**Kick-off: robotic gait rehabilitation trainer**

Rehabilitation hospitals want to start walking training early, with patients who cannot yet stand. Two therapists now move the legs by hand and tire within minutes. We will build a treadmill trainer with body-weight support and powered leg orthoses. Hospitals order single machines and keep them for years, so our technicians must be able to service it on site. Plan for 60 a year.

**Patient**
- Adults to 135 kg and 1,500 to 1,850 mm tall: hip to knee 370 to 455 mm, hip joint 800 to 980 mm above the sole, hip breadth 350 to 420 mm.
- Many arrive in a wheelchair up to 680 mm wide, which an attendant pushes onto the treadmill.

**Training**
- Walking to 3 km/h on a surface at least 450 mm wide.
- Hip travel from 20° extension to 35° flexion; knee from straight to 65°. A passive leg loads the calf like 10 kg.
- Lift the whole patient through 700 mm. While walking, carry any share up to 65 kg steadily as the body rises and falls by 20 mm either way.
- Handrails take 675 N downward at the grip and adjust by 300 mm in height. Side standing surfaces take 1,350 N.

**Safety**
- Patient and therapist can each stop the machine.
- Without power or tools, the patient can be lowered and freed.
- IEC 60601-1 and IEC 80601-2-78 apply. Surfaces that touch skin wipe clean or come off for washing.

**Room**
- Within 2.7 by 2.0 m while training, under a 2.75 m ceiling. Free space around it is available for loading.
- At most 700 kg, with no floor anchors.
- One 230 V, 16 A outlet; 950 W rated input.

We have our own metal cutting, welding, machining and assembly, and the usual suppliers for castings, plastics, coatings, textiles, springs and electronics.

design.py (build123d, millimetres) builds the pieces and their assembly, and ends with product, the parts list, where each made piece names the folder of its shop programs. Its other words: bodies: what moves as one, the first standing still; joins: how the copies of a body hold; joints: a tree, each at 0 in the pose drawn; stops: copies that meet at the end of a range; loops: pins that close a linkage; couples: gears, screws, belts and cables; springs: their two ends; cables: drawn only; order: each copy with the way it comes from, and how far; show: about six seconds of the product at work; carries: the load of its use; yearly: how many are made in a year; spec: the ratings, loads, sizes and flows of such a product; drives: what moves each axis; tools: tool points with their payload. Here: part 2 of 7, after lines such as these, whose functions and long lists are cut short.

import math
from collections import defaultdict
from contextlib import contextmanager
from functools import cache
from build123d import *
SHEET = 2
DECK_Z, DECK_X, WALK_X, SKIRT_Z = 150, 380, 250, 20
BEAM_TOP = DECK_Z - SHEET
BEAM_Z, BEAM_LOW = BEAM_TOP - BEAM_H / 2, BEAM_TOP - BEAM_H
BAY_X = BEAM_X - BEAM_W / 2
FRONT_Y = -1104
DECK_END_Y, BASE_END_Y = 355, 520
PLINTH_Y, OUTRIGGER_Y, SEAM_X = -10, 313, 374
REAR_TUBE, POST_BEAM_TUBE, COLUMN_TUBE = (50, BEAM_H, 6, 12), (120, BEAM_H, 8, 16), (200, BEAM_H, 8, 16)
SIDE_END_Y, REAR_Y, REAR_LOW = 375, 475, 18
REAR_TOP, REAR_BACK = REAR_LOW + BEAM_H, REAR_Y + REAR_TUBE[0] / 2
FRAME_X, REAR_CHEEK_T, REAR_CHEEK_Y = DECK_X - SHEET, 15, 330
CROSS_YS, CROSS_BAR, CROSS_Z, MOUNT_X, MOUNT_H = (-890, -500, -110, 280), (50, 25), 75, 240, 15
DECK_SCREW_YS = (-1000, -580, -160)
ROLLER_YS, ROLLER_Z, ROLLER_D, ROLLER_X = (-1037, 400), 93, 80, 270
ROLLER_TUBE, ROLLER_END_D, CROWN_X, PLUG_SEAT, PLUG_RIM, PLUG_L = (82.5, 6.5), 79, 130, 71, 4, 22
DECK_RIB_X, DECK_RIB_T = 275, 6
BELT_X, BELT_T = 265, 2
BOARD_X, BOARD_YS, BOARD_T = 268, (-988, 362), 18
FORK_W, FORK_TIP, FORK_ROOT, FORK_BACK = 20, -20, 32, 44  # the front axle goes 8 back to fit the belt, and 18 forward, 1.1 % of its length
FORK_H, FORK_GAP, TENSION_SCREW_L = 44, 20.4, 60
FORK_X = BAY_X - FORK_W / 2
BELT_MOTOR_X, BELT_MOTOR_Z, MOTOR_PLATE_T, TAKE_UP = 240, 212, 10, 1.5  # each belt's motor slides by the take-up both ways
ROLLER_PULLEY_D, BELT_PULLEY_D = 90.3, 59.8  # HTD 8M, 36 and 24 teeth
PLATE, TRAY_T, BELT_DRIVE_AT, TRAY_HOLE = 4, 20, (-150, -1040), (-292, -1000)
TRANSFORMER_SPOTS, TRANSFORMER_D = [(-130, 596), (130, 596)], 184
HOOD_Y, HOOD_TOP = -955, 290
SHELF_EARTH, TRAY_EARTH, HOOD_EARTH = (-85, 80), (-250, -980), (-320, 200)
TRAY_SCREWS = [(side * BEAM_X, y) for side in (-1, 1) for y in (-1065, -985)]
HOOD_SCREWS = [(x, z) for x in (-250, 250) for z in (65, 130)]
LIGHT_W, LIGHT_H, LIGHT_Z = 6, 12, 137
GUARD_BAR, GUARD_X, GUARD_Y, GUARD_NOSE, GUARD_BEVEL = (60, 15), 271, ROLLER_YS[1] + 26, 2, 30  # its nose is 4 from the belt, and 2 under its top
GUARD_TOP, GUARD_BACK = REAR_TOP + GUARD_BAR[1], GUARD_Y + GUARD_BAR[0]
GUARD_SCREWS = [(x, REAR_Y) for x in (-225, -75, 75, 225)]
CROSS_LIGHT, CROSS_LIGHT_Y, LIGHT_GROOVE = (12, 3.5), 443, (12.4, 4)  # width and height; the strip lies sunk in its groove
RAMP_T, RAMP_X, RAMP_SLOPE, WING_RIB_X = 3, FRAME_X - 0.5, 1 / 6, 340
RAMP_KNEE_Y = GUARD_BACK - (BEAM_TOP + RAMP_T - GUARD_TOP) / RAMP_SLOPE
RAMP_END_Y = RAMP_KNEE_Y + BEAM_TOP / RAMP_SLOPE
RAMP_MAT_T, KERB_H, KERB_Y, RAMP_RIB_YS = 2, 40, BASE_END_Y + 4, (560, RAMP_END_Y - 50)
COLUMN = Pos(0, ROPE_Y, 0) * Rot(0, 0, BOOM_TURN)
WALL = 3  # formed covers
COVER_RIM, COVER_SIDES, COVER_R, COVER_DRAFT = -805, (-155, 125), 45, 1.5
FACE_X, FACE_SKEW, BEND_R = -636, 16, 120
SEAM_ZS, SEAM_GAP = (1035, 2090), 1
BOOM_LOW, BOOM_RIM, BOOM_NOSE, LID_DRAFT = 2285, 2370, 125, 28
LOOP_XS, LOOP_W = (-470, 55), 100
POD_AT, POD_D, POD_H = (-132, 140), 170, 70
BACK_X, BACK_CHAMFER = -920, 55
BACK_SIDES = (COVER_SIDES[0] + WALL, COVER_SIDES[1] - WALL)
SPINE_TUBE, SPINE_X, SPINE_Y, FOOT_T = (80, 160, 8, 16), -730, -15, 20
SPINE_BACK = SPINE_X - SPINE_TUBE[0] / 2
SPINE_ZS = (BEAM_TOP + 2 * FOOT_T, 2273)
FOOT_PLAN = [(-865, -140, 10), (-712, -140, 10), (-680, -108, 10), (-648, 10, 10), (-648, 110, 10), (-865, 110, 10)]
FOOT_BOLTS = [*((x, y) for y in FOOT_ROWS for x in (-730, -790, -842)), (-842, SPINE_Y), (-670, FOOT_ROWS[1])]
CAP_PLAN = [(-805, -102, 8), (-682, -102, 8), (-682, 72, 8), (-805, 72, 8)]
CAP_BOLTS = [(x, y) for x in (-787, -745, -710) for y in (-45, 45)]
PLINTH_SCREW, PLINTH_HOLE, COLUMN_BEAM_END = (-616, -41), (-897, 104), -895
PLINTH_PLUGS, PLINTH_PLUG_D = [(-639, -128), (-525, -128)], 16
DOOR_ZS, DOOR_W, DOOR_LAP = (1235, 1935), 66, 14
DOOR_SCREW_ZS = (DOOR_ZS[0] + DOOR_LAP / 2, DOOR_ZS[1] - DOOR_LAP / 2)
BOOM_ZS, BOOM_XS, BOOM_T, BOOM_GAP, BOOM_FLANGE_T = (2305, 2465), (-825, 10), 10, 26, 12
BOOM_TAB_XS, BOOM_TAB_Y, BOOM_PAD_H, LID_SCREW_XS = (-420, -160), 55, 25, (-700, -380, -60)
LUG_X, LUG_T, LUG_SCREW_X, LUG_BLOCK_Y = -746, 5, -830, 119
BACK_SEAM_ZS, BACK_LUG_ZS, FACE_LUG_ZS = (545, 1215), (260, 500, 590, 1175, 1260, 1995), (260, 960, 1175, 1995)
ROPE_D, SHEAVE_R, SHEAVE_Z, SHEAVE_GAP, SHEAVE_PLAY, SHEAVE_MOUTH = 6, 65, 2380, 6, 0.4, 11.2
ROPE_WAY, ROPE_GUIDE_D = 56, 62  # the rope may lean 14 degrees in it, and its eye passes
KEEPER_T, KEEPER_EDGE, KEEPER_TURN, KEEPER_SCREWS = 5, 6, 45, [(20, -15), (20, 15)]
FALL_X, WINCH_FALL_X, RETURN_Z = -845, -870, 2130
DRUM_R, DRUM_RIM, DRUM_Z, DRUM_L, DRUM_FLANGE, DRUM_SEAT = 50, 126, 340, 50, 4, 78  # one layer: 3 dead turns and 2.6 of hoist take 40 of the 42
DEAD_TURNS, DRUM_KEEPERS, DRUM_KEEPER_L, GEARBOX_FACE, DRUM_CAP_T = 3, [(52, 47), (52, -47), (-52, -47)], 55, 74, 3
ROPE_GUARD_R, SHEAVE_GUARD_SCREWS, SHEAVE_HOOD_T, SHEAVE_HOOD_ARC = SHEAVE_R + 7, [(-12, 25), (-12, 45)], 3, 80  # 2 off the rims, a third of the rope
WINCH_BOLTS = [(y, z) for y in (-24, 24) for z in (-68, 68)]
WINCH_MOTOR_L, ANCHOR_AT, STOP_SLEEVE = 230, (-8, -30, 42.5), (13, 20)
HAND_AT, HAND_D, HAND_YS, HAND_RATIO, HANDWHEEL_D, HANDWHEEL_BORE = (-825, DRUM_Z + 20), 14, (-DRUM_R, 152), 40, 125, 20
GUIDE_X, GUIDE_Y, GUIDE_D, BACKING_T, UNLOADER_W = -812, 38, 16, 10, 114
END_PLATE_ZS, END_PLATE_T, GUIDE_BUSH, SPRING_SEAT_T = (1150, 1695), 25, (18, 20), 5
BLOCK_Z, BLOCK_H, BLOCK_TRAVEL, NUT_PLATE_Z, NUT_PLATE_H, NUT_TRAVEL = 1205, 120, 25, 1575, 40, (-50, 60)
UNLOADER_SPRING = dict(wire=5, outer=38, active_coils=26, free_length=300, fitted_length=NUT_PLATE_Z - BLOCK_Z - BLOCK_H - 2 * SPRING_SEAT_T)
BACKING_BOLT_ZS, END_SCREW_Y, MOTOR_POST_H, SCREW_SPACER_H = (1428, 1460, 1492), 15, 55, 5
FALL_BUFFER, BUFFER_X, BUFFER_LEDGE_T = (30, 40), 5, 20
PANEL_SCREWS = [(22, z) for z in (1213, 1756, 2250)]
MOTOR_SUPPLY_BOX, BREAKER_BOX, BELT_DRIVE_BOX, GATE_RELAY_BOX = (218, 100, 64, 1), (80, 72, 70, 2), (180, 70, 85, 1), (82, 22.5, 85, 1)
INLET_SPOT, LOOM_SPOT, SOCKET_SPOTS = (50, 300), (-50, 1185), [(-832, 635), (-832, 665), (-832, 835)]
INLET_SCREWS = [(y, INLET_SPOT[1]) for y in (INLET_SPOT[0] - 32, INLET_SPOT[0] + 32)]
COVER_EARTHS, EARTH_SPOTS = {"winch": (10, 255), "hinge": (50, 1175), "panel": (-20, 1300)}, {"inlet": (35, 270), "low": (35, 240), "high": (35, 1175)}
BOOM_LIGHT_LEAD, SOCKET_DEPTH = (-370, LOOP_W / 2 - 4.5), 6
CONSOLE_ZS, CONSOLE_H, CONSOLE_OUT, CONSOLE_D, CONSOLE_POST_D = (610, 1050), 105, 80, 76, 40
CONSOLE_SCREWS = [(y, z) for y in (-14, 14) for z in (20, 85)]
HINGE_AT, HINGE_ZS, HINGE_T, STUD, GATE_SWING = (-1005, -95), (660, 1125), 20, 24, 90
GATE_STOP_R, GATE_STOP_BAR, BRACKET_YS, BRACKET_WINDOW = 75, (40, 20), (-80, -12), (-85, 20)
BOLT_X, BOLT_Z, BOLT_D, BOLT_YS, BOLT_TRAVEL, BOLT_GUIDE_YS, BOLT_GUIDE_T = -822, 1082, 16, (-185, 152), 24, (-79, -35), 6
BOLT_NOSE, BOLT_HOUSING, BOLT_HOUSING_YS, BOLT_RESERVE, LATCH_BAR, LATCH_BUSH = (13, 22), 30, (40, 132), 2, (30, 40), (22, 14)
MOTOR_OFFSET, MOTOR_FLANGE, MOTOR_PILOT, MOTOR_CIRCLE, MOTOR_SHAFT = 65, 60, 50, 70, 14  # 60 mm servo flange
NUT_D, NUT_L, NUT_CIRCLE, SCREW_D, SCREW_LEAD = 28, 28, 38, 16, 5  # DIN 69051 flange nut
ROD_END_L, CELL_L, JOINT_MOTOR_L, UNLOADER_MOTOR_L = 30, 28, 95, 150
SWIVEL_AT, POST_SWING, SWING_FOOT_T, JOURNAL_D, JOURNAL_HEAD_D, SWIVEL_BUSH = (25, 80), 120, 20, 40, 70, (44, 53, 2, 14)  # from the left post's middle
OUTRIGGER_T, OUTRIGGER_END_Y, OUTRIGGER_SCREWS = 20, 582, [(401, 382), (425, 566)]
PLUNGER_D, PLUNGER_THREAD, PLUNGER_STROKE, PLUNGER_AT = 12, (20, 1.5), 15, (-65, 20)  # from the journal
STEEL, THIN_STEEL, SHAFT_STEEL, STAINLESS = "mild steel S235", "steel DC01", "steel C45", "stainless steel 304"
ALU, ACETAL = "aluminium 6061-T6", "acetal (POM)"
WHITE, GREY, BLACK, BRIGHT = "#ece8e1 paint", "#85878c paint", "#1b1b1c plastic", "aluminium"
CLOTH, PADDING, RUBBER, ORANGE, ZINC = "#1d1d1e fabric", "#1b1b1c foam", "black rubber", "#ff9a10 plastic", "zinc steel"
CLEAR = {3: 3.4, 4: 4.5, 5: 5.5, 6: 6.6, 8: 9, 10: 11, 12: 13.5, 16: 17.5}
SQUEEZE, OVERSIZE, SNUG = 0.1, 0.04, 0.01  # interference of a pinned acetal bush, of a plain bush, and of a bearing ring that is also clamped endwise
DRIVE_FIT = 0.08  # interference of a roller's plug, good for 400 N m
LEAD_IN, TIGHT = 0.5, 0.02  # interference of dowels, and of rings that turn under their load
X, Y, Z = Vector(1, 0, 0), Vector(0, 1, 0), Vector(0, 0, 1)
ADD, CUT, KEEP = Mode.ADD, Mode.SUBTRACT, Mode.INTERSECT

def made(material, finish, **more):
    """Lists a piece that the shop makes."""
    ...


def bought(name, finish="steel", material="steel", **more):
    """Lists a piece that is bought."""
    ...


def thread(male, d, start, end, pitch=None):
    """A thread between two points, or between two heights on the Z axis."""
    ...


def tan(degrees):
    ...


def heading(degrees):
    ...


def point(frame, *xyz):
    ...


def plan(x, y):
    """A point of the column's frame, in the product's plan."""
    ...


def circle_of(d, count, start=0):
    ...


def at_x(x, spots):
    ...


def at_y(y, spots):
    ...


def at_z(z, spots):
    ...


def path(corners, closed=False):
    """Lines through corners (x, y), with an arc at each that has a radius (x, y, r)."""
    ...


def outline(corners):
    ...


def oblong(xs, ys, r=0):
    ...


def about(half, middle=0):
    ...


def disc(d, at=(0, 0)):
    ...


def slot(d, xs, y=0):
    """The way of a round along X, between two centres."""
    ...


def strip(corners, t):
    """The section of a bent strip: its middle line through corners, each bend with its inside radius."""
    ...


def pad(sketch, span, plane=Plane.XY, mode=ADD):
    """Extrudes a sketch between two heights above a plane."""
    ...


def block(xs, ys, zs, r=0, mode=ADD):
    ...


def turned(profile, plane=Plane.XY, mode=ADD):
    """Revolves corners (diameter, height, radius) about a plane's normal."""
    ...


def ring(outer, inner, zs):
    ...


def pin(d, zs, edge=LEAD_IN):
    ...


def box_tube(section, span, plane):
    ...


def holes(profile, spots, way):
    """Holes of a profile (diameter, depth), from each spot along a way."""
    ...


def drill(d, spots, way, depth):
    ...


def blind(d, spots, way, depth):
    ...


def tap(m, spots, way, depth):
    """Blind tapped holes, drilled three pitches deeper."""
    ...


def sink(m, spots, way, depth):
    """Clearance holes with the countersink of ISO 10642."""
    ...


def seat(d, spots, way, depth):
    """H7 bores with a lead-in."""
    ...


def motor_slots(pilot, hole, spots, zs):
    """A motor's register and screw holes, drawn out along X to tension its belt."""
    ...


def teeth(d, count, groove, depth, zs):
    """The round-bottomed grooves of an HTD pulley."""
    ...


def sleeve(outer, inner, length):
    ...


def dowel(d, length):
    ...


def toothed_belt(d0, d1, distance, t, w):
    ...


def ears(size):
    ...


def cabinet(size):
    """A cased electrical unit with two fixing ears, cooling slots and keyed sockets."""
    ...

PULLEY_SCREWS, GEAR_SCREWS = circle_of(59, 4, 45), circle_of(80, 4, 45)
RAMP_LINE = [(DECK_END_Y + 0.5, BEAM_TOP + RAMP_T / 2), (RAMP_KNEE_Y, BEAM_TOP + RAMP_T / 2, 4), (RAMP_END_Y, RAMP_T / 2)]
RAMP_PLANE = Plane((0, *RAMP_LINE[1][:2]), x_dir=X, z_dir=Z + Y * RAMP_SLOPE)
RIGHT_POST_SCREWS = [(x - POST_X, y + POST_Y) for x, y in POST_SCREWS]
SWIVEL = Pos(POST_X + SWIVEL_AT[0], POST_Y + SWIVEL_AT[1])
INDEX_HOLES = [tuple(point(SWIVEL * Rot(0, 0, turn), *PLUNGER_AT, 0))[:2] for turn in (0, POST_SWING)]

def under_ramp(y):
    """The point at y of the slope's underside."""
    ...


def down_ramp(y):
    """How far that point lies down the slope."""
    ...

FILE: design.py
@bought("levelling foot M16, 56 across, rubber sole", ZINC, grams=220, threads=[thread(True, 16, 18, BEAM_LOW - 1)])
def make_levelling_foot():
    with BuildPart() as p:
        turned([(0, 0), (56, 0), (56, 6), (24, 12), (16, 12), (16, BEAM_LOW - 1), (0, BEAM_LOW - 1)])
        pad(outline(circle_of(24, 6)), (11, 18))
    return p.part


def belt_notch():
    return oblong((ROLLER_X - 3, ROLLER_X + 25), (FRONT_Y - 20, ROLLER_YS[0] + 48), 4)


@made(STEEL, WHITE)
def make_motor_tray():
    with BuildPart() as p:
        block(about(DECK_X - 10), (FRONT_Y + 2, HOOD_Y - 8), (0, TRAY_T), 5)
        pad(belt_notch(), (0, TRAY_T), mode=CUT)
        drill(CLEAR[6], at_z(0, TRAY_SCREWS), Z, TRAY_T)
        tap(4, [(BELT_DRIVE_AT[0] + x, BELT_DRIVE_AT[1], TRAY_T) for x, _ in ears(BELT_DRIVE_BOX)], -Z, 8)
        tap(5, [(*TRAY_EARTH, TRAY_T)], -Z, 10)
        drill(30, [(*TRAY_HOLE, 0)], Z, TRAY_T)
    return p.part


@made(STEEL, WHITE)
def make_motor_plate():
    with BuildPart() as p:
        block((-44, BELT_MOTOR_Z - DECK_Z - TRAY_T), about(44), (0, MOTOR_PLATE_T))
        motor_slots(60, 7, GEAR_SCREWS, (0, MOTOR_PLATE_T))
    return p.part


@made(STEEL, WHITE)
def make_axle_fork():
    with BuildPart() as p:
        block((FORK_TIP, FORK_BACK), about(FORK_H / 2), about(FORK_W / 2), 3)
        block((2 * FORK_TIP, FORK_ROOT), about(FORK_GAP / 2), about(FORK_W / 2), 2, CUT)
        drill(CLEAR[8], [(FORK_BACK, 0, 0)], -X, FORK_BACK)
    return p.part


AXLE_END_D, AXLE_SEAT_BACK = 19.8, REAR_BACK - REAR_TUBE[0] - ROLLER_YS[1]


@made(STEEL, WHITE)
def make_axle_seat():
    """The rear axle is drawn tight into it, so that the gap at the nip guard never changes"""
    half = FORK_H / 2
    with BuildPart() as p:
        pad(outline([(FORK_TIP, -half, 3), (AXLE_SEAT_BACK, -FORK_H), (AXLE_SEAT_BACK, REAR_TOP - REAR_TUBE[3] - ROLLER_Z), (half, half, 20), (FORK_TIP, half, 3)]), about(FORK_W / 2))
        block((2 * FORK_TIP, AXLE_END_D / 2), about(FORK_GAP / 2), about(FORK_W / 2), 2, CUT)
        drill(CLEAR[8], [(AXLE_SEAT_BACK, 0, 0)], -X, AXLE_SEAT_BACK)
    return p.part


@made(STEEL, ZINC)
def make_roller_tube():
    """Its crown keeps the belt in the middle."""
    end, bore, floor = ROLLER_X - PLUG_RIM, ROLLER_TUBE[0] - 2 * ROLLER_TUBE[1], ROLLER_X - PLUG_L - 2
    half = [(ROLLER_D, CROWN_X), (ROLLER_END_D, end), (PLUG_SEAT, end), (PLUG_SEAT, floor), (bore, floor)]
    with BuildPart() as p:
        turned(half + [(d, -z) for d, z in half[::-1]])
    return p.part


@made(STEEL, ZINC)
def make_roller_plug():
    spigot = PLUG_SEAT + DRIVE_FIT
    with BuildPart() as p:
        turned([(41, 0), (ROLLER_END_D, 0), (ROLLER_END_D, -PLUG_RIM), (spigot, -PLUG_RIM), (spigot, 1 - PLUG_L), (spigot - 2, -PLUG_L), (41, -PLUG_L)])
        seat(47 - SNUG, [(0, 0, 0)], -Z, 14)  # the tube closes it by as much again
        tap(5, at_z(0, PULLEY_SCREWS), -Z, 11)
    return p.part


@made(SHAFT_STEEL, "blackened steel", threads=[thread(False, 8, (10, 0, z), (-10, 0, z)) for z in about(FORK_X)])
def make_roller_axle():
    end = [(25, ROLLER_X - 14), (20 + SNUG, ROLLER_X - 14), (20 + SNUG, ROLLER_X + 1), (AXLE_END_D, ROLLER_X + 2), (AXLE_END_D, BAY_X - 2), (AXLE_END_D - 2, BAY_X - 1), (0, BAY_X - 1)]
    with BuildPart() as p:
        turned([(d, -z) for d, z in end[::-1]] + end)
        drill(8, [(10, 0, z) for z in about(FORK_X)], -X, 20)
    return p.part


@bought("toothed pulley HTD 36-8M-20, bored 41, four holes", BRIGHT, "aluminium")
def make_roller_pulley():
    with BuildPart() as p:
        ring(ROLLER_PULLEY_D, 41, (0, 22))
        teeth(ROLLER_PULLEY_D, 36, 5.2, 3.4, (0, 22))
        holes([(10, 0), (10, 6), (CLEAR[5], 6), (CLEAR[5], 22)], at_z(22, PULLEY_SCREWS), -Z)
    return p.part


@bought("toothed pulley HTD 24-8M-20 with flanges, keyway and clamp hub", BRIGHT, "aluminium")
def make_gearmotor_pulley():
    with BuildPart() as p:
        turned([(20, -10), (44, -10), (44, -1), (68, -1), (68, 0), (BELT_PULLEY_D, 0), (BELT_PULLEY_D, 22), (68, 22), (68, 23), (20, 23)])
        teeth(BELT_PULLEY_D, 24, 5.2, 3.4, (0, 22))
        block((0, 12.8), about(3), (-10, 23), mode=CUT)
    return p.part


@bought("toothed belt HTD 480-8M-20, high-power grade for 1400 N", RUBBER, "rubber")
def make_roller_belt():
    return toothed_belt(BELT_PULLEY_D, ROLLER_PULLEY_D, BELT_MOTOR_Z - ROLLER_Z, 2.5, 20)


BELT_MOTOR = "servo gearmotor 230 V 1 kW, 3.2 N m, 3000 rpm, planetary gearbox 8:1, encoder"


@bought(BELT_MOTOR, BLACK, grams=6800, threads=[thread(False, 6, (x, y, 0), (x, y, -12)) for x, y in GEAR_SCREWS])
def make_belt_motor():
    with BuildPart() as p:
        turned([(0, -250), (70, -250), (70, -215), (78, -215), (78, 0), (60, 0), (60, 4), (0, 4)])
        for zs in ((-215, -80), (-16, 0)):
            block(about(40), about(40), zs, 8)
        drill(20.1, [(0, 0, 4)], -Z, 64)
        tap(6, at_z(0, GEAR_SCREWS), -Z, 12)
    return p.part


@bought(BELT_MOTOR)
def make_belt_motor_shaft():
    with BuildPart() as p:
        pin(20, (-60, 53))
        block((0, 12.5), about(3), (22, 50))
    return p.part


@bought("treadmill belt, PVC on polyester, 530 x 3125 x 2", "#2c2b2c rubber", "rubber")
def make_running_belt():
    return toothed_belt(ROLLER_D, ROLLER_D, ROLLER_YS[1] - ROLLER_YS[0], BELT_T, 2 * BELT_X)


@bought("rubber mount 30 x 15, M6 stud and M6 socket", RUBBER, grams=30, threads=[thread(True, 6, 0, -10), thread(False, 6, MOUNT_H, 5)])
def make_deck_mount():
    with BuildPart() as p:
        turned([(0, -10), (6, -10), (6, 0), (30, 0), (30, MOUNT_H), (6, MOUNT_H), (6, 5), (0, 5)])
    return p.part


@made("plywood", "#3a2a20 plastic")
def make_deck_board():
    """Birch plywood with a phenolic face, waxed where the belt slides."""
    with BuildPart() as p:
        block(about(BOARD_X), BOARD_YS, (0, BOARD_T), 10)
        sink(6, [(x, y, BOARD_T - 0.5) for x in about(MOUNT_X) for y in CROSS_YS], -Z, BOARD_T)
    return p.part


def side_deck(side, skirt_end):
    lip, top, edge = WALK_X + LIGHT_W + SHEET / 2, DECK_Z - SHEET / 2, DECK_X - SHEET / 2
    with BuildPart() as p:
        section = strip([(side * lip, LIGHT_Z), (side * lip, top, SHEET), (side * edge, top, SHEET), (side * edge, SKIRT_Z)], SHEET)
        pad(section, (-DECK_END_Y, -FRONT_Y), Plane.XZ)
        block((side * SEAM_X, side * (DECK_X + 1)), (skirt_end, BASE_END_Y), (0, DECK_Z), mode=CUT)
        drill(CLEAR[5], [(side * DECK_X, y, BEAM_Z) for y in DECK_SCREW_YS], X * -side, SHEET)
        drill(CLEAR[6], [(x, y, DECK_Z) for x, y in TRAY_SCREWS if x * side > 0], -Z, SHEET)
        pad(belt_notch() if side > 0 else disc(40, TRAY_HOLE), (BEAM_TOP, DECK_Z), mode=CUT)
    return p.part


@made(THIN_STEEL, WHITE)
def make_right_deck():
    return side_deck(-1, PLINTH_Y)


@made(THIN_STEEL, WHITE)
def make_left_deck():
    return side_deck(1, OUTRIGGER_Y)


LIGHT_LEAD_Y, CROSS_LIGHT_Z = DECK_END_Y + 5, GUARD_TOP - LIGHT_GROOVE[1] + CROSS_LIGHT[1] / 2


@made(STEEL, WHITE)
def make_deck_rib():
    """It stands on cross members and rear beam, under the inner edge of a side deck and of the ramp's wing"""
    low, last, end = CROSS_Z + CROSS_BAR[1], CROSS_YS[-1] + CROSS_BAR[0], REAR_BACK - REAR_TUBE[3]
    with BuildPart() as p:
        pad(outline([(HOOD_Y, low), (last, low), (REAR_BACK - REAR_TUBE[0], REAR_TOP), (end, REAR_TOP), under_ramp(end), (RAMP_KNEE_Y - 0.5, BEAM_TOP), (HOOD_Y, BEAM_TOP)]), about(DECK_RIB_T / 2), Plane.YZ)
        for way in (oblong(about(3, LIGHT_LEAD_Y), about(9, BEAM_TOP), 3), disc(6, (CROSS_LIGHT_Y, CROSS_LIGHT_Z - 1))):  # for the lights' leads
            pad(way, about(DECK_RIB_T / 2), Plane.YZ, CUT)
    return p.part


PLINTH_LINE = [(-DECK_X, PLINTH_Y + 2), (*plan(-868, -163), 6), (*plan(-930, -101), 6), (*plan(-930, 150), 6), (-DECK_X, BASE_END_Y)]
OUTRIGGER_LINE = [(DECK_X, OUTRIGGER_Y + 2), (488, 371, 6), (511, 400, 6), (511, 546, 6), (484, OUTRIGGER_END_Y, 6), (DECK_X + 2, OUTRIGGER_END_Y)]


def plinth_hole(more=0):
    return oblong(about(19 + more), about(14 + more), 8 + more)


@bought("oval rubber grommet 38 x 28", RUBBER, "rubber")
def make_plinth_grommet():
    with BuildPart() as p:
        for more, zs in ((0.7, (-1.5, 0)), (0, (0, SHEET)), (1.5, (SHEET, SHEET + 1))):
            pad(plinth_hole(more), zs)
        pad(plinth_hole(-1.5), (-2, 4), mode=CUT)
    return p.part


@bought("snap-in blanking plug 16", "#ece8e1 plastic", "LDPE")
def make_plinth_plug():
    d = PLINTH_PLUG_D
    with BuildPart() as p:
        turned([(0, 1), (d + 3, 1), (d + 4, 0), (d, 0), (d, -SHEET), (d + 0.8, -SHEET), (d - 1, -6), (d - 2, -6), (d - 2, 0), (0, 0)])
    return p.part


def plinth_plan(side, line):
    seam = side * (SEAM_X + 0.3)
    return outline([*line, (side * FRAME_X, line[-1][1]), (side * FRAME_X, DECK_END_Y), (seam, DECK_END_Y), (seam, line[0][1])])


@made(THIN_STEEL, WHITE)
def make_plinth_top():
    with BuildPart() as p:
        pad(plinth_plan(-1, PLINTH_LINE), (0, SHEET))
        pad(COLUMN * Face(path(FOOT_PLAN, closed=True).offset_2d(4)), (0, SHEET), mode=CUT)
        drill(CLEAR[10], at_z(0, RIGHT_POST_SCREWS), Z, SHEET)
        drill(CLEAR[5], [(*plan(*PLINTH_SCREW), 0)], Z, SHEET)
        drill(PLINTH_PLUG_D, [(*plan(*spot), 0) for spot in PLINTH_PLUGS], Z, SHEET)
        pad(COLUMN * Pos(PLINTH_HOLE) * plinth_hole(), (0, SHEET), mode=CUT)
    return p.part


@made(THIN_STEEL, WHITE)
def make_outrigger_top():
    with BuildPart() as p:
        pad(plinth_plan(1, OUTRIGGER_LINE), (0, SHEET))
        drill(JOURNAL_HEAD_D + 4, [SWIVEL.position], Z, SHEET)
        drill(PLUNGER_D + 3, at_z(0, INDEX_HOLES), Z, SHEET)
        drill(CLEAR[5], at_z(0, OUTRIGGER_SCREWS), Z, SHEET)
    return p.part


@made(THIN_STEEL, WHITE)
def make_plinth_skirt():
    with BuildPart() as p:
        pad(strip(PLINTH_LINE, SHEET), (SKIRT_Z - BEAM_TOP, 0))
    return p.part


@made(THIN_STEEL, WHITE)
def make_outrigger_skirt():
    with BuildPart() as p:
        pad(strip(OUTRIGGER_LINE, SHEET), (SKIRT_Z - BEAM_TOP, 0))
    return p.part


@made(STEEL, "#3b3b3c paint")
def make_ramp():
    """One slope, which meets the belt at the nip guard and runs on up to the side decks in two wings."""
    with BuildPart() as p:
        pad(strip(RAMP_LINE, RAMP_T), about(RAMP_X), Plane.YZ)
        pad(oblong(about(WALK_X), (-50, 10)), about(30), RAMP_PLANE, CUT)
        pad(oblong(about(GUARD_X), (8, down_ramp(GUARD_BACK))), about(RAMP_T), RAMP_PLANE, CUT)
    return p.part


@made(STEEL, "#3b3b3c paint")
def make_nip_guard():
    """It closes the rear roller's nip just under the belt's level, where a toe finds no edge. The gap is least at its nose, and so draws nothing in."""
    heel = GUARD_Y + (GUARD_BAR[1] - GUARD_NOSE) / tan(GUARD_BEVEL)
    with BuildPart() as p:
        pad(outline([(GUARD_Y, GUARD_TOP - GUARD_NOSE), (heel, REAR_TOP), (GUARD_BACK, REAR_TOP), (GUARD_BACK, GUARD_TOP), (GUARD_Y, GUARD_TOP)]), about(GUARD_X), Plane.YZ)
        block(about(GUARD_X), about(LIGHT_GROOVE[0] / 2, CROSS_LIGHT_Y), (GUARD_TOP - LIGHT_GROOVE[1], GUARD_TOP), mode=CUT)
        sink(6, at_z(GUARD_TOP - 0.2, GUARD_SCREWS), -Z, GUARD_BAR[1])
    return p.part


@made(STEEL, "#3b3b3c paint")
def make_ramp_rib():
    near, far = RAMP_RIB_YS
    with BuildPart() as p:
        pad(outline([(near, 0), (far, 0), under_ramp(far), under_ramp(near)]), about(PLATE / 2), Plane.YZ)
    return p.part


@made(STEEL, "#3b3b3c paint")
def make_wing_rib():
    """Its nose lies on the rear beam and carries a wing; the mains leads pass behind the beam"""
    nose, far = SIDE_END_Y + 5, RAMP_RIB_YS[1]
    with BuildPart() as p:
        pad(outline([(nose, REAR_TOP, 5), (REAR_BACK, REAR_TOP), (KERB_Y, REAR_TOP - 8, 5), (KERB_Y, 0), (far, 0), under_ramp(far), under_ramp(nose)]), about(PLATE / 2), Plane.YZ)
    return p.part


@made(STEEL, "#3b3b3c paint")
def make_ramp_kerb():
    """It keeps a wheelchair's wheel on the slope"""
    top, lap = BEAM_TOP - SEAM_GAP, KERB_H / 2
    with BuildPart() as p:
        pad(outline([(KERB_Y, top, 3), (KERB_Y, under_ramp(KERB_Y)[1] - lap), (RAMP_END_Y - lap / RAMP_SLOPE, 0), (RAMP_END_Y, 0),
                     (RAMP_END_Y, KERB_H, 30), (RAMP_END_Y - (top - KERB_H) / RAMP_SLOPE, top, 200)]), about(RAMP_T / 2), Plane.YZ)
    return p.part


@made("rubber", "#3b3b3c rubber")
def make_ramp_mat():
    with BuildPart() as p:
        block(about(RAMP_X - 5), (down_ramp(GUARD_BACK) + 10, RAMP_END_Y - RAMP_KNEE_Y), (0, RAMP_MAT_T), 10)
    return p.part


HOOD_FRONT, HOOD_R = FRONT_Y - PLATE, 25


@made(THIN_STEEL, WHITE)
def make_motor_hood():
    front, back, top = HOOD_FRONT - SHEET / 2, HOOD_Y + SHEET / 2, HOOD_TOP + SHEET / 2
    with BuildPart() as p:
        pad(strip([(front, SKIRT_Z), (front, top, HOOD_R), (back, top, HOOD_R), (back, DECK_Z + SEAM_GAP)], SHEET), about(DECK_X), Plane.YZ)
        drill(CLEAR[4], at_y(HOOD_FRONT, HOOD_SCREWS), -Y, SHEET)
        drill(CLEAR[5], at_y(HOOD_FRONT, [HOOD_EARTH]), -Y, SHEET)
        drill(8, [(x, HOOD_FRONT, ROLLER_Z) for x in about(FORK_X)], -Y, SHEET)  # a key tracks the belt while it runs
        with BuildSketch(Plane.XZ.offset(-HOOD_FRONT)), Locations((0, 200)), GridLocations(24, 0, 21, 1):
            SlotOverall(60, 6, rotation=90)  # cooling air
        extrude(amount=SHEET, mode=CUT)
    return p.part


@made(THIN_STEEL, WHITE)
def make_hood_end():
    low = DECK_Z + SEAM_GAP
    with BuildPart() as p:
        pad(outline([(HOOD_FRONT, low), (HOOD_Y, low), (HOOD_Y, HOOD_TOP, HOOD_R), (HOOD_FRONT, HOOD_TOP, HOOD_R)]), about(SHEET / 2), Plane.YZ)
    return p.part


@bought("LED strip in diffuser profile, orange, 24 V 12 W, 1295 long", ORANGE, "PC", grams=130)
def make_side_light():
    with BuildPart() as p:
        block(about(LIGHT_W / 2), (HOOD_Y + 5, DECK_END_Y - 10), (0, LIGHT_H))
    return p.part


@bought("LED strip in diffuser profile, orange, 24 V 4 W, 500 long", ORANGE, "PC", grams=25)
def make_cross_light():
    with BuildPart() as p:
        block(about(WALK_X), about(CROSS_LIGHT[0] / 2), about(CROSS_LIGHT[1] / 2))
    return p.part


@bought("medical isolating transformer 230 V 1.5 kVA, toroid, with thermal fuse and inrush limiter", BLACK, grams=10500)
def make_transformer():
    with BuildPart() as p:
        turned([(9, 0), (TRANSFORMER_D, 0, 15), (TRANSFORMER_D, 68, 15), (40, 68, 5), (40, 50), (9, 50)])
    return p.part


@bought("servo drive 230 V 1 kW, 18 A peak, safe torque off", "dark grey plastic", "aluminium", grams=1500)
def make_belt_drive():
    return cabinet(BELT_DRIVE_BOX)


# ---------------------------------------------------------------- column and boom
CONSOLE = Pos(BACK_X + BACK_CHAMFER / 2, BACK_SIDES[0] + BACK_CHAMFER / 2, 0) * Rot(0, 0, 225)  # X out of the back cover
LUG_Y = (BACK_SIDES[1] - BACK_SIDES[0]) / 2 - SHEET
SHEAVE_XS = (FALL_X + SHEAVE_R, -SHEAVE_R)


def cover_side(side, x, spread=0):
    """The point at x of the covers' front (-1) or rear (1) flank, which tapers toward the nose."""
    return x, COVER_SIDES[side > 0] + side * (spread - (x - COVER_RIM) * tan(COVER_DRAFT))


def column_section(inset):
    corners = []
    for side in (-1, 1):
        face = FACE_X - inset / heading(FACE_SKEW).X
        y = cover_side(side, face, -inset)[1] / (1 + side * tan(COVER_DRAFT) * tan(FACE_SKEW))
        corners.append((face + y * tan(FACE_SKEW), y, COVER_R - inset))
    return outline([cover_side(-1, COVER_RIM - 20, -inset), *corners, cover_side(1, COVER_RIM - 20, -inset)])


def column_cover(height):
    with BuildPart() as p:
        pad(column_section(0), (0, height))
        pad(column_section(WALL), (0, height), mode=CUT)
        split(bisect_by=Plane.YZ.offset(COVER_RIM))
    return p.part


@made("ABS", GREY)
def make_lower_column_cover():
    return column_cover(SEAM_ZS[0] - DECK_Z - SEAM_GAP)


@made("ABS", GREY)
def make_upper_column_cover():
    return column_cover(SEAM_ZS[1] - SEAM_ZS[0] - SEAM_GAP)


def boom_plan(spread, back):
    nose = [(*cover_side(side, BOOM_NOSE + spread, spread), 110 + spread) for side in (-1, 1)]
    return [cover_side(-1, back, spread), *nose, cover_side(1, back, spread)]


@cache
def boom_form(inset):
    """The column's head sweeping into the boom, longer than the cover at its three open sides."""
    low, high, back = SEAM_ZS[1] - 12, BOOM_RIM + 12, COVER_RIM - 12
    face = FACE_X * heading(FACE_SKEW).X - inset
    with BuildPart() as p:
        loft([Pos(0, 0, z) * outline(boom_plan((z - SEAM_ZS[1]) * tan(COVER_DRAFT) - inset, back - (z - low) / 10)) for z in (low, high)], ruled=True)
        foot, knee = (face + (z - SEAM_ZS[1]) * tan(COVER_DRAFT) for z in (low - 50, BOOM_LOW + inset))
        throat = outline([(foot, low - 50), (knee, BOOM_LOW + inset, BEND_R + inset), (500, BOOM_LOW + inset), (500, low - 50)])
        pad(throat, about(600), Plane.XZ.rotated((0, 0, -FACE_SKEW)), CUT)
        fillet([e for e in p.edges() if e.center().Z > low + 1 and max(v.Z for v in e.vertices()) < high - 1], COVER_R - inset)
    return p.part

@made("ABS", GREY)
def make_boom_cover():
    outside, inside = boom_form(0), boom_form(WALL)
    with BuildPart() as p:
        add(outside)
        block((COVER_RIM, 300), about(300), (SEAM_ZS[1] + SEAM_GAP, BOOM_RIM - SEAM_GAP), mode=KEEP)
        add(inside, mode=CUT)
        drill(ROPE_GUIDE_D, [(0, 0, BOOM_LOW)], Z, WALL)
        drill(5.5, [(*BOOM_LIGHT_LEAD, BOOM_LOW)], Z, WALL)
    return p.part


def lid_form(inset, drop=0):
    """The roof over boom and column"""
    def level(z):
        spread = (BOOM_RIM - SEAM_ZS[1]) * tan(COVER_DRAFT) - inset / heading(LID_DRAFT).X - z * tan(LID_DRAFT)
        return Pos(0, 0, z) * outline([(*c, 70 + spread)[:3] for c in boom_plan(spread, BACK_X - 15 - spread)])
    with BuildPart() as p:
        loft([level(-drop), level(BOOM_ZS[1] + WALL - BOOM_RIM - inset)], ruled=True)
        fillet(p.edges().group_by(Axis.Z)[-1], 25 - inset)
    return p.part


@made("ABS", GREY)
def make_boom_lid():
    outside, inside = lid_form(0), lid_form(WALL, 1)
    with BuildPart() as p:
        add(outside)
        add(inside, mode=CUT)
        drill(CLEAR[5], [(x, 0, BOOM_ZS[1] + WALL - BOOM_RIM) for x in LID_SCREW_XS], -Z, WALL)
    return p.part


@made("PA12", GREY)
def make_boom_pod():
    boom = Pos(-POD_AT[0], -POD_AT[1], -BOOM_LOW - 8) * boom_form(0)
    with BuildPart() as p:
        turned([(0, 0), (POD_D, 0, 25), (POD_D, POD_H, 25), (0, POD_H)])
        turned([(0, 4), (POD_D - 8, 4, 21), (POD_D - 8, POD_H - 4, 21), (0, POD_H - 4)], mode=CUT)
        pad(oblong(about(POD_D), (-1, POD_H + 1)) - oblong(about(POD_D / 2 - 1), (1, POD_H - 1), 24), about(SEAM_GAP / 2), Plane.XZ, CUT)  # seam
        add(boom, mode=CUT)
    return p.part


@bought("LED neon flex in PVC, orange, 24 V 10 W, 1150 long", ORANGE, "PVC", grams=90)
def make_boom_light():
    with BuildPart() as p:
        block(LOOP_XS, about(LOOP_W / 2), (-5, 0), LOOP_W / 2)
        block((LOOP_XS[0] + 9, LOOP_XS[1] - 9), about(LOOP_W / 2 - 9), (-5, 0), LOOP_W / 2 - 9, CUT)
    return p.part


def back_cover(name, low, high):
    """The column's back is in three lengths, so that winch and electrics open with the gate in place"""
    front, rear, back = BACK_SIDES[0] + SHEET / 2, BACK_SIDES[1] - SHEET / 2, BACK_X + SHEET / 2
    corner = BACK_CHAMFER - SHEET / 2 * (1 - tan(22.5))
    pad(strip([(COVER_RIM - 1, front), (back + corner, front, 4), (back, front + corner, 4), (back, rear, 4), (COVER_RIM - 1, rear)], SHEET), (low + SEAM_GAP, high))
    drill(CLEAR[5], [(LUG_SCREW_X, BACK_SIDES[0], z) for z in BACK_LUG_ZS if low < z < high], Y, 300)
    drill(CLEAR[5], [(BACK_X, *COVER_EARTHS[name])], X, SHEET)


def back_window(ys, zs):
    pad(oblong(ys, zs, 2), (BACK_X, BACK_X + SHEET), Plane.YZ, CUT)


def vents(middle):
    for k in range(-3, 4):
        back_window(about(60, 20), about(3, middle + 16 * k))


@made(THIN_STEEL, WHITE)
def make_winch_cover():
    with BuildPart() as p:
        back_cover("winch", DECK_Z, BACK_SEAM_ZS[0])
        back_window(about(24, INLET_SPOT[0]), about(15, INLET_SPOT[1]))
        drill(CLEAR[4], at_x(BACK_X, INLET_SCREWS), X, SHEET)
        pad(slot(HAND_D + 4, (HAND_AT[0], 0), HAND_AT[1]), (-200, 0), Plane.XZ, CUT)
        vents(440)
    return p.part


@made(THIN_STEEL, WHITE)
def make_hinge_cover():
    with BuildPart() as p:
        back_cover("hinge", *BACK_SEAM_ZS)
        for half, span in ((BOLT_D / 2 + 2, (0, 200)), (BOLT_HOUSING / 2 + 2, (-200, 0))):
            pad(oblong((BOLT_X - half, 0), about(half, BOLT_Z), 3), span, Plane.XZ, CUT)
        drill(16.5, at_y(BACK_SIDES[0], SOCKET_SPOTS), Y, SHEET)
        drill(CLEAR[6], [point(CONSOLE, 0, y, low + z) for low in CONSOLE_ZS for y, z in CONSOLE_SCREWS], heading(45), SHEET)
        for z in HINGE_ZS:
            back_window(BRACKET_WINDOW, (z - 2, z + HINGE_T + 2))
        drill(46, [(BACK_X, *LOOM_SPOT)], X, SHEET)
    return p.part


@made(THIN_STEEL, WHITE)
def make_panel_cover():
    with BuildPart() as p:
        back_cover("panel", BACK_SEAM_ZS[1], BOOM_RIM - SEAM_GAP)
        vents(2200)
        chamfer_face = Plane(CONSOLE * Plane.YZ.location)
        pad(oblong(about(DOOR_W / 2 - DOOR_LAP), (DOOR_ZS[0] + DOOR_LAP, DOOR_ZS[1] - DOOR_LAP), 8), (-SHEET, 0), chamfer_face, CUT)
        drill(3, [point(CONSOLE, 0, 0, z) for z in DOOR_SCREW_ZS], heading(45), SHEET)
    return p.part


@made("ABS", "#ece8e1 plastic")
def make_inspection_door():
    """Behind it lie the rope and the unloader's springs."""
    with BuildPart() as p:
        pad(oblong(about(DOOR_W / 2), DOOR_ZS, 20), (0, WALL), Plane.YZ)
        drill(CLEAR[3], [(0, 0, z) for z in DOOR_SCREW_ZS], X, WALL)
    return p.part


@made(STEEL, WHITE)
def make_spine():
    back = -SPINE_TUBE[0] / 2
    with BuildPart() as p:
        box_tube(SPINE_TUBE, SPINE_ZS, Plane.XY)
        drill(8, [(back, y - DRUM_R - SPINE_Y, DRUM_Z + z) for y, z in WINCH_BOLTS], X, SPINE_TUBE[2])
        drill(10, [(back, -SHEAVE_R - SPINE_Y, z) for z in BACKING_BOLT_ZS], X, SPINE_TUBE[2])
        drill(5, [(back, y - SPINE_Y, z) for y, z in (*PANEL_SCREWS, *EARTH_SPOTS.values())], X, SPINE_TUBE[2])
    return p.part


@made(STEEL, WHITE)
def make_spine_foot():
    with BuildPart() as p:
        pad(outline(FOOT_PLAN), (0, FOOT_T))
        drill(CLEAR[16], at_z(FOOT_T, [*FOOT_BOLTS, (SPINE_X, SPINE_Y)]), -Z, FOOT_T)  # the last vents the spine
    return p.part


@made(STEEL, WHITE)
def make_spine_cap():
    with BuildPart() as p:
        pad(outline(CAP_PLAN), (0, FOOT_T))
        drill(12, at_z(FOOT_T, CAP_BOLTS), -Z, FOOT_T)
    return p.part


@made(STEEL, WHITE)
def make_cover_lug():
    x, y, root = LUG_X - LUG_T / 2, LUG_Y - LUG_T / 2, (SPINE_TUBE[1] + LUG_T) / 2
    with BuildPart() as p:
        pad(strip([(x + 30, root), (x, root, LUG_T), (x, y, LUG_T), (LUG_SCREW_X - 10, y)], LUG_T), about(15))
        drill(CLEAR[5], [(LUG_X, LUG_BLOCK_Y, 0)], -X, LUG_T)
        drill(5, [(LUG_SCREW_X, LUG_Y, 0)], -Y, LUG_T)
    return p.part


COVER_BLOCK = [(LUG_X, LUG_BLOCK_Y - 10), (LUG_X + 20, LUG_BLOCK_Y - 10), *((x, cover_side(1, x, -WALL)[1] - SPINE_Y) for x in (LUG_X + 20, LUG_X))]


@made("ABS", "grey plastic")
def make_cover_block():
    with BuildPart() as p:
        pad(outline(COVER_BLOCK), about(15))
        drill(5, [(LUG_X, LUG_BLOCK_Y, 0)], X, 20)
    return p.part


@made(STEEL, WHITE)
def make_sheave_stub():
    with BuildPart() as p:
        pad(disc(45), (0, SPINE_BACK - WINCH_FALL_X - BOOM_GAP / 2))
        tap(16, [(0, 0, SPINE_BACK - WINCH_FALL_X - BOOM_GAP / 2)], -Z, 26)
    return p.part


@made(STEEL, WHITE)
def make_boom_flange():
    with BuildPart() as p:
        pad(outline(CAP_PLAN), (0, BOOM_FLANGE_T))
        drill(CLEAR[12], at_z(0, CAP_BOLTS), Z, BOOM_FLANGE_T)
    return p.part


def boom_side(axle_hole):
    block(BOOM_XS, BOOM_ZS, (0, BOOM_T), 10)
    for d, x in zip((axle_hole, 20), SHEAVE_XS):
        drill(d, [(x, SHEAVE_Z, 0)], Z, BOOM_T)
    drill(70, [(x, SHEAVE_Z, 0) for x in (-550, -290)], Z, BOOM_T)  # to reeve the rope


@made(STEEL, WHITE)
def make_boom_front_plate():
    with BuildPart() as p:
        boom_side(16)
    return p.part


@made(STEEL, WHITE)
def make_boom_rear_plate():
    keeper = Pos(SHEAVE_XS[1], SHEAVE_Z) * Rot(0, 0, KEEPER_TURN)
    with BuildPart() as p:
        boom_side(20)
        drill(6, [point(keeper, x, y, 0) for x, y in KEEPER_SCREWS], Z, BOOM_T)
    return p.part


@made(STEEL, ZINC)
def make_pin_keeper():
    """It holds the load pin in, and turns it to the rope's resultant"""
    with BuildPart() as p:
        block((KEEPER_EDGE, 30), about(25), (0, KEEPER_T), 3)
        drill(CLEAR[6], at_z(0, KEEPER_SCREWS), Z, KEEPER_T)
    return p.part


@made(STEEL, WHITE)
def make_boom_top_web():
    with BuildPart() as p:
        block((BOOM_XS[0] + 10, BOOM_XS[1] - 10), about(BOOM_GAP / 2), (-BOOM_T, 0))  # it also keeps the rope in the sheaves
        drill(5, [(x, 0, 0) for x in LID_SCREW_XS], -Z, BOOM_T)
    return p.part


@made(STEEL, WHITE)
def make_boom_bottom_web():
    with BuildPart() as p:
        block((SHEAVE_XS[0] + 80, SHEAVE_XS[1] - 80), about(BOOM_GAP / 2), (0, BOOM_T))
    return p.part


@made(STEEL, WHITE)
def make_boom_tab():
    with BuildPart() as p:
        block(about(15), (BOOM_GAP / 2 + BOOM_T, BOOM_TAB_Y + 14), (0, PLATE))
        drill(CLEAR[5], [(0, BOOM_TAB_Y, 0)], Z, PLATE)
    return p.part


@made("ABS", "grey plastic")
def make_boom_boss():
    with BuildPart() as p:
        pad(disc(25), (0, BOOM_PAD_H))
        drill(5, [(0, 0, BOOM_PAD_H)], -Z, BOOM_PAD_H)
    return p.part


# ---------------------------------------------------------------- hoist and unloader
BACKING_X = SPINE_BACK - BACKING_T - GUIDE_X  # the backing plate's face, from the guides
GUIDE_SPOTS = [(0, y) for y in about(GUIDE_Y)]
MOTOR_SCREWS, NUT_SCREWS = circle_of(MOTOR_CIRCLE, 4, 45), circle_of(NUT_CIRCLE, 4, 45)
STOP_PIN_Z, SENSOR_SCREWS = 12, [(GUIDE_Y + 10, z) for z in (1195, 1335)]
BLOCK_MAGNET, BLOCK_MAGNET_AT = (4, 8), (20, SENSOR_SCREWS[0][0], BLOCK_H / 2)
WINCH = ("hoist gearmotor 48 V 200 W, gearbox 300:1 with self-locking worm 40:1, 85 N m, torque limiter at 110 N m, power-off brake, encoder, "
         "limit switches, and hand shaft that, pushed in, takes the worm and uncouples motor and brake")
WINCH_AT = Plane((SPINE_BACK, -DRUM_R, DRUM_Z), x_dir=-Y, z_dir=-X).location
HAND = Plane((HAND_AT[0], 0, HAND_AT[1]), x_dir=X, z_dir=Y).location
WINCH_SHAFT_END = DRUM_SEAT + DRUM_L - 1


@bought(WINCH, "#4a5c78 paint", "aluminium", grams=7900, threads=[thread(False, 6, (x, y, GEARBOX_FACE), (x, y, GEARBOX_FACE - 12)) for x, y in DRUM_KEEPERS])
def make_winch_motor():
    hand = Plane(WINCH_AT.inverse() * HAND)
    with BuildPart() as p:
        block(about(36), about(78), (0, 8), 8)
        block((-62, 68), about(54), (0, GEARBOX_FACE), 12)
        pad(oblong(about(30, 42), about(30, 62), 8), (0, WINCH_MOTOR_L), Plane.ZX)
        pad(disc(32), (HAND_YS[0], BACK_SIDES[1] - 12), hand)
        pad(disc(HAND_D + 0.1), HAND_YS, hand, CUT)
        drill(CLEAR[8], at_z(0, WINCH_BOLTS), Z, 8)
        drill(25.1, [(0, 0, GEARBOX_FACE)], -Z, 64)
        tap(6, at_z(GEARBOX_FACE, DRUM_KEEPERS), -Z, 12)
    return p.part


@bought(WINCH, threads=[thread(False, 8, WINCH_SHAFT_END, WINCH_SHAFT_END - 20)])
def make_winch_shaft():
    with BuildPart() as p:
        pin(25, (10, WINCH_SHAFT_END))
        pad(disc(32), (GEARBOX_FACE + 1, DRUM_SEAT))
        block((0, 15.5), about(4), (DRUM_SEAT + 4, WINCH_SHAFT_END - 3))
        tap(8, [(0, 0, WINCH_SHAFT_END)], -Z, 20)
    return p.part


@bought(WINCH, threads=[thread(False, 6, HAND_YS[1], HAND_YS[1] - 14)])
def make_hand_shaft():
    with BuildPart() as p:
        pin(HAND_D, HAND_YS)
        block((0, 9), about(2.5), (HAND_YS[1] - HANDWHEEL_BORE + 2, HAND_YS[1] - 2))
        tap(6, [(0, 0, HAND_YS[1])], -Z, 14)
    return p.part


@bought("solid disc handwheel 125 with fold-away handle, bore 14 with keyway", "#d8321e plastic", "PA6", grams=260)
def make_handwheel():
    """Emergency lowering, without power or tools: 8 mm a turn, with 8 N at the handle under 135 kg."""
    top = HANDWHEEL_BORE + 5
    with BuildPart() as p:
        turned([(0, 0), (34, 0), (34, 16), (HANDWHEEL_D, top, 5), (HANDWHEEL_D, top + 18, 5), (HANDWHEEL_D - 20, top + 18, 3), (HANDWHEEL_D - 24, top + 3), (30, top), (0, top)])
        pad(slot(16, (-30, 32), 26), (top, top + 17))
        drill(HAND_D, [(0, 0, 0)], Z, HANDWHEEL_BORE)
        block((0, 9.3), about(2.5), (0, HANDWHEEL_BORE), mode=CUT)
        drill(CLEAR[6], [(0, 0, 0)], Z, top)
    return p.part


@made(ALU, BRIGHT)
def make_drum():
    """The rope enters beside the outer flange, and its stop sleeve bears on the wall of a pocket."""
    barrel, far, (x, y, z), (d, length) = 2 * DRUM_R - ROPE_D, DRUM_L - DRUM_FLANGE, ANCHOR_AT, STOP_SLEEVE
    with BuildPart() as p:
        turned([(0, 0), (DRUM_RIM, 0), (DRUM_RIM, DRUM_FLANGE), (barrel, DRUM_FLANGE), (barrel, far), (DRUM_RIM, far), (DRUM_RIM, DRUM_L), (0, DRUM_L)])
        seat(25, [(0, 0, 0)], Z, DRUM_L)
        block((0, 15.8), about(4), (0, DRUM_L), mode=CUT)
        block((x, x + length + 2), about(d / 2 + 2.5, y), (z - d / 2, DRUM_L), 3.2, CUT)
        drill(ROPE_D + 0.5, [ANCHOR_AT], -X, DRUM_R)
    return p.part


@bought("swaged stop sleeve for wire rope 6, 13 x 20, holds 15 kN")
def make_stop_sleeve():
    """It is swaged on once the rope is reeved, drawn back into the drum, and proof-loaded."""
    return sleeve(STOP_SLEEVE[0], ROPE_D, STOP_SLEEVE[1])


@made(STAINLESS, "steel")
def make_drum_washer():
    """It holds the drum on its shaft, and shuts the stop sleeve in."""
    return sleeve(84, CLEAR[8], DRUM_CAP_T)


@bought("hexagon pillar M6 x 55, 10 across flats", ZINC, threads=[thread(True, 6, 0, -10)])
def make_drum_keeper():
    """Three stand 2 off the flanges, so that no slack turn leaves the drum."""
    with BuildPart() as p:
        pad(outline(circle_of(11.5, 6)), (0, DRUM_KEEPER_L))
        pad(disc(6), (-10, 0))
    return p.part


@made(STAINLESS, "steel")
def make_sheave_guard():
    """It rides on the block, and shuts the moving sheave's groove from one fall round to the other."""
    r, top, face = ROPE_GUARD_R + SHEET / 2, SHEAVE_GUARD_SCREWS[1][1] + 10, FALL_X - GUIDE_X + BOOM_GAP / 2
    with BuildPart() as p:
        pad(strip([(-r, top), (-r, -r, ROPE_GUARD_R), (r, -r, ROPE_GUARD_R), (r, top)], SHEET), (face - 24, face + 16), Plane.YZ)
        block((face - 1, 0), about(2 * r), (-2 * r, SHEAVE_GUARD_SCREWS[0][1] - 10), mode=CUT)
        drill(CLEAR[5], at_y(-2 * r, SHEAVE_GUARD_SCREWS), Y, 4 * r)
    return p.part


@made(STEEL, WHITE)
def make_sheave_hood():
    """It keeps a slack rope in the return sheave's groove."""
    r, half = ROPE_GUARD_R + SHEAVE_HOOD_T / 2, SHEAVE_HOOD_ARC / 2
    end = heading(half) * r + heading(half + 90) * 8
    with BuildPart() as p:
        pad(strip([(end.X, -end.Y), (r / heading(half).X, 0, ROPE_GUARD_R), (end.X, end.Y)], SHEAVE_HOOD_T), (0, SPINE_BACK - WINCH_FALL_X + 10))
    return p.part


@made(ALU, BRIGHT)
def make_sheave():
    root, rim = 2 * SHEAVE_R - ROPE_D - 0.4, 2 * SHEAVE_R + 10
    with BuildPart() as p:
        flank = [(root, 3.3, 3.3), (2 * SHEAVE_R + 1, 3.3), (rim, SHEAVE_MOUTH / 2)]  # flared, for a rope that leans
        turned([(41, -10), (rim, -10), *((d, -z, *r) for d, z, *r in flank[::-1]), *flank, (rim, 7), (41, 7)])
        seat(47 - TIGHT, [(0, 0, 7)], -Z, 14)
    return p.part


@made(STAINLESS, "steel")
def make_sheave_spacer():
    return sleeve(28, 20.2, SHEAVE_GAP - SHEAVE_PLAY)


@made(STEEL, ZINC)
def make_unloader_backing():
    low, high = about(BLOCK_TRAVEL + 6, BLOCK_Z + STOP_PIN_Z)
    with BuildPart() as p:
        pad(oblong(about(UNLOADER_W / 2), (END_PLATE_ZS[0], END_PLATE_ZS[1] + END_PLATE_T), 3), (0, BACKING_T), Plane.YZ)
        pad(oblong(about(6.5), (low, high + FALL_BUFFER[1] / 2), 6.5), (0, BACKING_T), Plane.YZ, CUT)
        drill(CLEAR[10], [(0, 0, z) for z in BACKING_BOLT_ZS], X, BACKING_T)
        sink(6, [(BACKING_T, y, z + END_PLATE_T / 2) for y in about(END_SCREW_Y) for z in END_PLATE_ZS], -X, BACKING_T)
        drill(3, at_x(0, SENSOR_SCREWS), X, BACKING_T)
    return p.part


@made(STEEL, ZINC)
def make_buffer_ledge():
    r = FALL_BUFFER[0] / 2
    with BuildPart() as p:
        pad(outline([(BACKING_X, -r), (BACKING_X, r), (BUFFER_X - r, r, 10), (BUFFER_X - r, -r, 10)]), (0, BUFFER_LEDGE_T))
        drill(8, [(BUFFER_X, 0, 0)], Z, BUFFER_LEDGE_T)
    return p.part


CELLULAR_BUFFER = "cellular polyurethane buffer 30 x 40, 60 J, stud M8"


@bought(CELLULAR_BUFFER, "#d9c27a rubber", "rubber", grams=35, threads=[thread(True, 8, 0, 16)])
def make_fall_buffer():
    """It catches the sheave block when the patient's knees give."""
    with BuildPart() as p:
        pad(disc(FALL_BUFFER[0]), (-FALL_BUFFER[1], 0))
        pad(disc(8), (0, 16))
    return p.part


@made(STAINLESS, "steel")
def make_screw_spacer():
    """It lifts the locknut out of the head, to where a hook spanner takes it."""
    return sleeve(17, 12.2, SCREW_SPACER_H)


@made(ALU, BRIGHT)
def make_unloader_foot():
    with BuildPart() as p:
        block((-18, BACKING_X), about(UNLOADER_W / 2), (0, END_PLATE_T), 3)
        seat(GUIDE_D, at_z(END_PLATE_T, GUIDE_SPOTS), -Z, 15)
        tap(6, [(BACKING_X, y, END_PLATE_T / 2) for y in about(END_SCREW_Y)], -X, 12)
    return p.part


@made(ALU, BRIGHT)
def make_unloader_head():
    with BuildPart() as p:
        block(about(BACKING_X), about(UNLOADER_W / 2), (0, END_PLATE_T), 3)
        seat(GUIDE_D, at_z(0, GUIDE_SPOTS), Z, 15)
        seat(28 - TIGHT, [(0, 0, 0)], Z, 21)
        drill(24, [(0, 0, 0)], Z, END_PLATE_T)
        tap(6, [(BACKING_X, y, END_PLATE_T / 2) for y in about(END_SCREW_Y)], -X, 12)
        tap(5, at_z(END_PLATE_T, MOTOR_SCREWS), -Z, 11)
    return p.part


@made(ALU, BRIGHT)
def make_sheave_block():
    """Its bushes lie three times as far apart as the rope stands off the guides."""
    with BuildPart() as p:
        pad(oblong(about(ROPE_GUARD_R), (0, BLOCK_H), 3), about(20), Plane.YZ)
        seat(GUIDE_BUSH[0], at_z(BLOCK_H, GUIDE_SPOTS), -Z, BLOCK_H)
        drill(16, [(-20, 0, BLOCK_H / 2)], X, 40)
        drill(12, [(20, 0, STOP_PIN_Z)], -X, 40)
        blind(BLOCK_MAGNET[0] + 0.1, [BLOCK_MAGNET_AT], -X, BLOCK_MAGNET[1])
        for side in (-1, 1):
            tap(5, [(x, side * ROPE_GUARD_R, BLOCK_H / 2 + z) for x, z in SHEAVE_GUARD_SCREWS], Y * -side, 12)
    return p.part


@made(ACETAL, "white plastic")
def make_spring_seat():
    bore = GUIDE_D + 0.5
    with BuildPart() as p:
        turned([(bore, 0), (38, 0), (38, SPRING_SEAT_T), (27, SPRING_SEAT_T), (27, 56), (24, 60), (bore, 60)])
    return p.part


@made(ALU, BRIGHT)
def make_nut_plate():
    with BuildPart() as p:
        block(about(22), about(UNLOADER_W / 2), (0, NUT_PLATE_H), 3)
        seat(GUIDE_BUSH[0], at_z(NUT_PLATE_H, GUIDE_SPOTS), -Z, NUT_PLATE_H)
        seat(NUT_D, [(0, 0, NUT_PLATE_H)], -Z, NUT_PLATE_H)
        tap(5, at_z(NUT_PLATE_H, NUT_SCREWS), -Z, 12)
    return p.part


@bought("hardened ground shaft 16 h6 x 550", "chrome")
def make_unloader_guide():
    return dowel(GUIDE_D - 0.01, END_PLATE_ZS[1] - END_PLATE_ZS[0] - END_PLATE_T + 30)


def coil_spring(sizes):
    return sleeve(sizes["outer"], sizes["outer"] - 2 * sizes["wire"], sizes["fitted_length"])


@bought("slit clamp collar 16 x 26 x 10", "blackened steel")
def make_stop_collar():
    return sleeve(26, GUIDE_D, 10)


@made("spring steel", "blackened steel")
def make_unloader_spring():
    return coil_spring(UNLOADER_SPRING)


def ball_nut():
    with BuildPart() as p:
        turned([(SCREW_D + 0.1, -NUT_L), (NUT_D - 0.04, -NUT_L), (NUT_D - 0.04, 0), (48, 0), (48, 10), (SCREW_D + 0.1, 10)])
        drill(CLEAR[5], at_z(0, NUT_SCREWS), Z, 10)
    return p.part


UNLOADER_SCREW = "ball screw 16 x 5 x 230, bearing end, flange nut with wipers"


@bought(UNLOADER_SCREW, grams=170)
def make_unloader_nut():
    return ball_nut()


@bought(UNLOADER_SCREW, grams=310, threads=[thread(True, 12, 18, 27, 1)])
def make_unloader_screw():
    with BuildPart() as p:
        turned([(0, -185), (SCREW_D, -185), (SCREW_D, 0), (12 + SNUG, 0), (12 + SNUG, 14), (12, 15), (12, 27), (10, 27), (10, 42), (0, 42)])
    return p.part


@bought("jaw coupling 30 x 32, bores 10 and 14, clamp hubs", BRIGHT, "aluminium", grams=50)
def make_coupling():
    with BuildPart() as p:
        turned([(10, 0), (30, 0), (30, 32), (MOTOR_SHAFT, 32), (MOTOR_SHAFT, 16), (10, 16)])
        block((0, 9.3), about(2.5), (16, 32), mode=CUT)
    return p.part


def servo_stator(length, hole):
    half = MOTOR_FLANGE / 2
    with BuildPart() as p:
        block(about(half), about(half), (25 - length, 0), 4)
        for x, y in MOTOR_SCREWS:
            block(about(9, x * 1.15), about(9, y * 1.15), (-length, -7), 5, CUT)
        turned([(0, -length), (50, -length, 4), (54, 25 - length), (MOTOR_PILOT, 25 - length), (MOTOR_PILOT, 3), (0, 3)])
        block(about(8), about(6), (-length, SOCKET_DEPTH - length), 2, CUT)  # keyed socket for power and encoder
        drill(hole, at_z(0, MOTOR_SCREWS), -Z, 7)
        drill(MOTOR_SHAFT + 0.1, [(0, 0, 3)], -Z, 63)
    return p.part


def servo_rotor():
    with BuildPart() as p:
        pin(MOTOR_SHAFT, (-60, 30))
        block((0, 9), about(2.5), (9, 28))
    return p.part


UNLOADER_MOTOR = "servo motor 48 V 400 W, 1.27 N m, 3.8 peak, 3000 rpm, 24 V brake, encoder"


@bought(UNLOADER_MOTOR, BLACK, grams=1700)
def make_unloader_motor():
    return servo_stator(UNLOADER_MOTOR_L, CLEAR[5])


@bought(UNLOADER_MOTOR)
def make_unloader_rotor():
    return servo_rotor()


@bought("rod magnet 4 x 8, NdFeB N42, magnetised along its axis", "chrome", grams=0.8)
def make_block_magnet():
    """Set flush in the sheave block with epoxy, it is what the position sensor follows."""
    return dowel(*BLOCK_MAGNET)


@bought("magnetic linear position sensor, 100 stroke, 24 V", BLACK, "PBT", grams=50)
def make_position_sensor():
    with BuildPart() as p:
        y = SENSOR_SCREWS[0][0]
        block((-10, 0), about(7, y), (SENSOR_SCREWS[0][1] + 5, SENSOR_SCREWS[1][1] - 5))
        block((-3, 0), about(7, y), (SENSOR_SCREWS[0][1] - 5, SENSOR_SCREWS[1][1] + 5))
        drill(CLEAR[3], at_x(0, SENSOR_SCREWS), -X, 3)
    return p.part
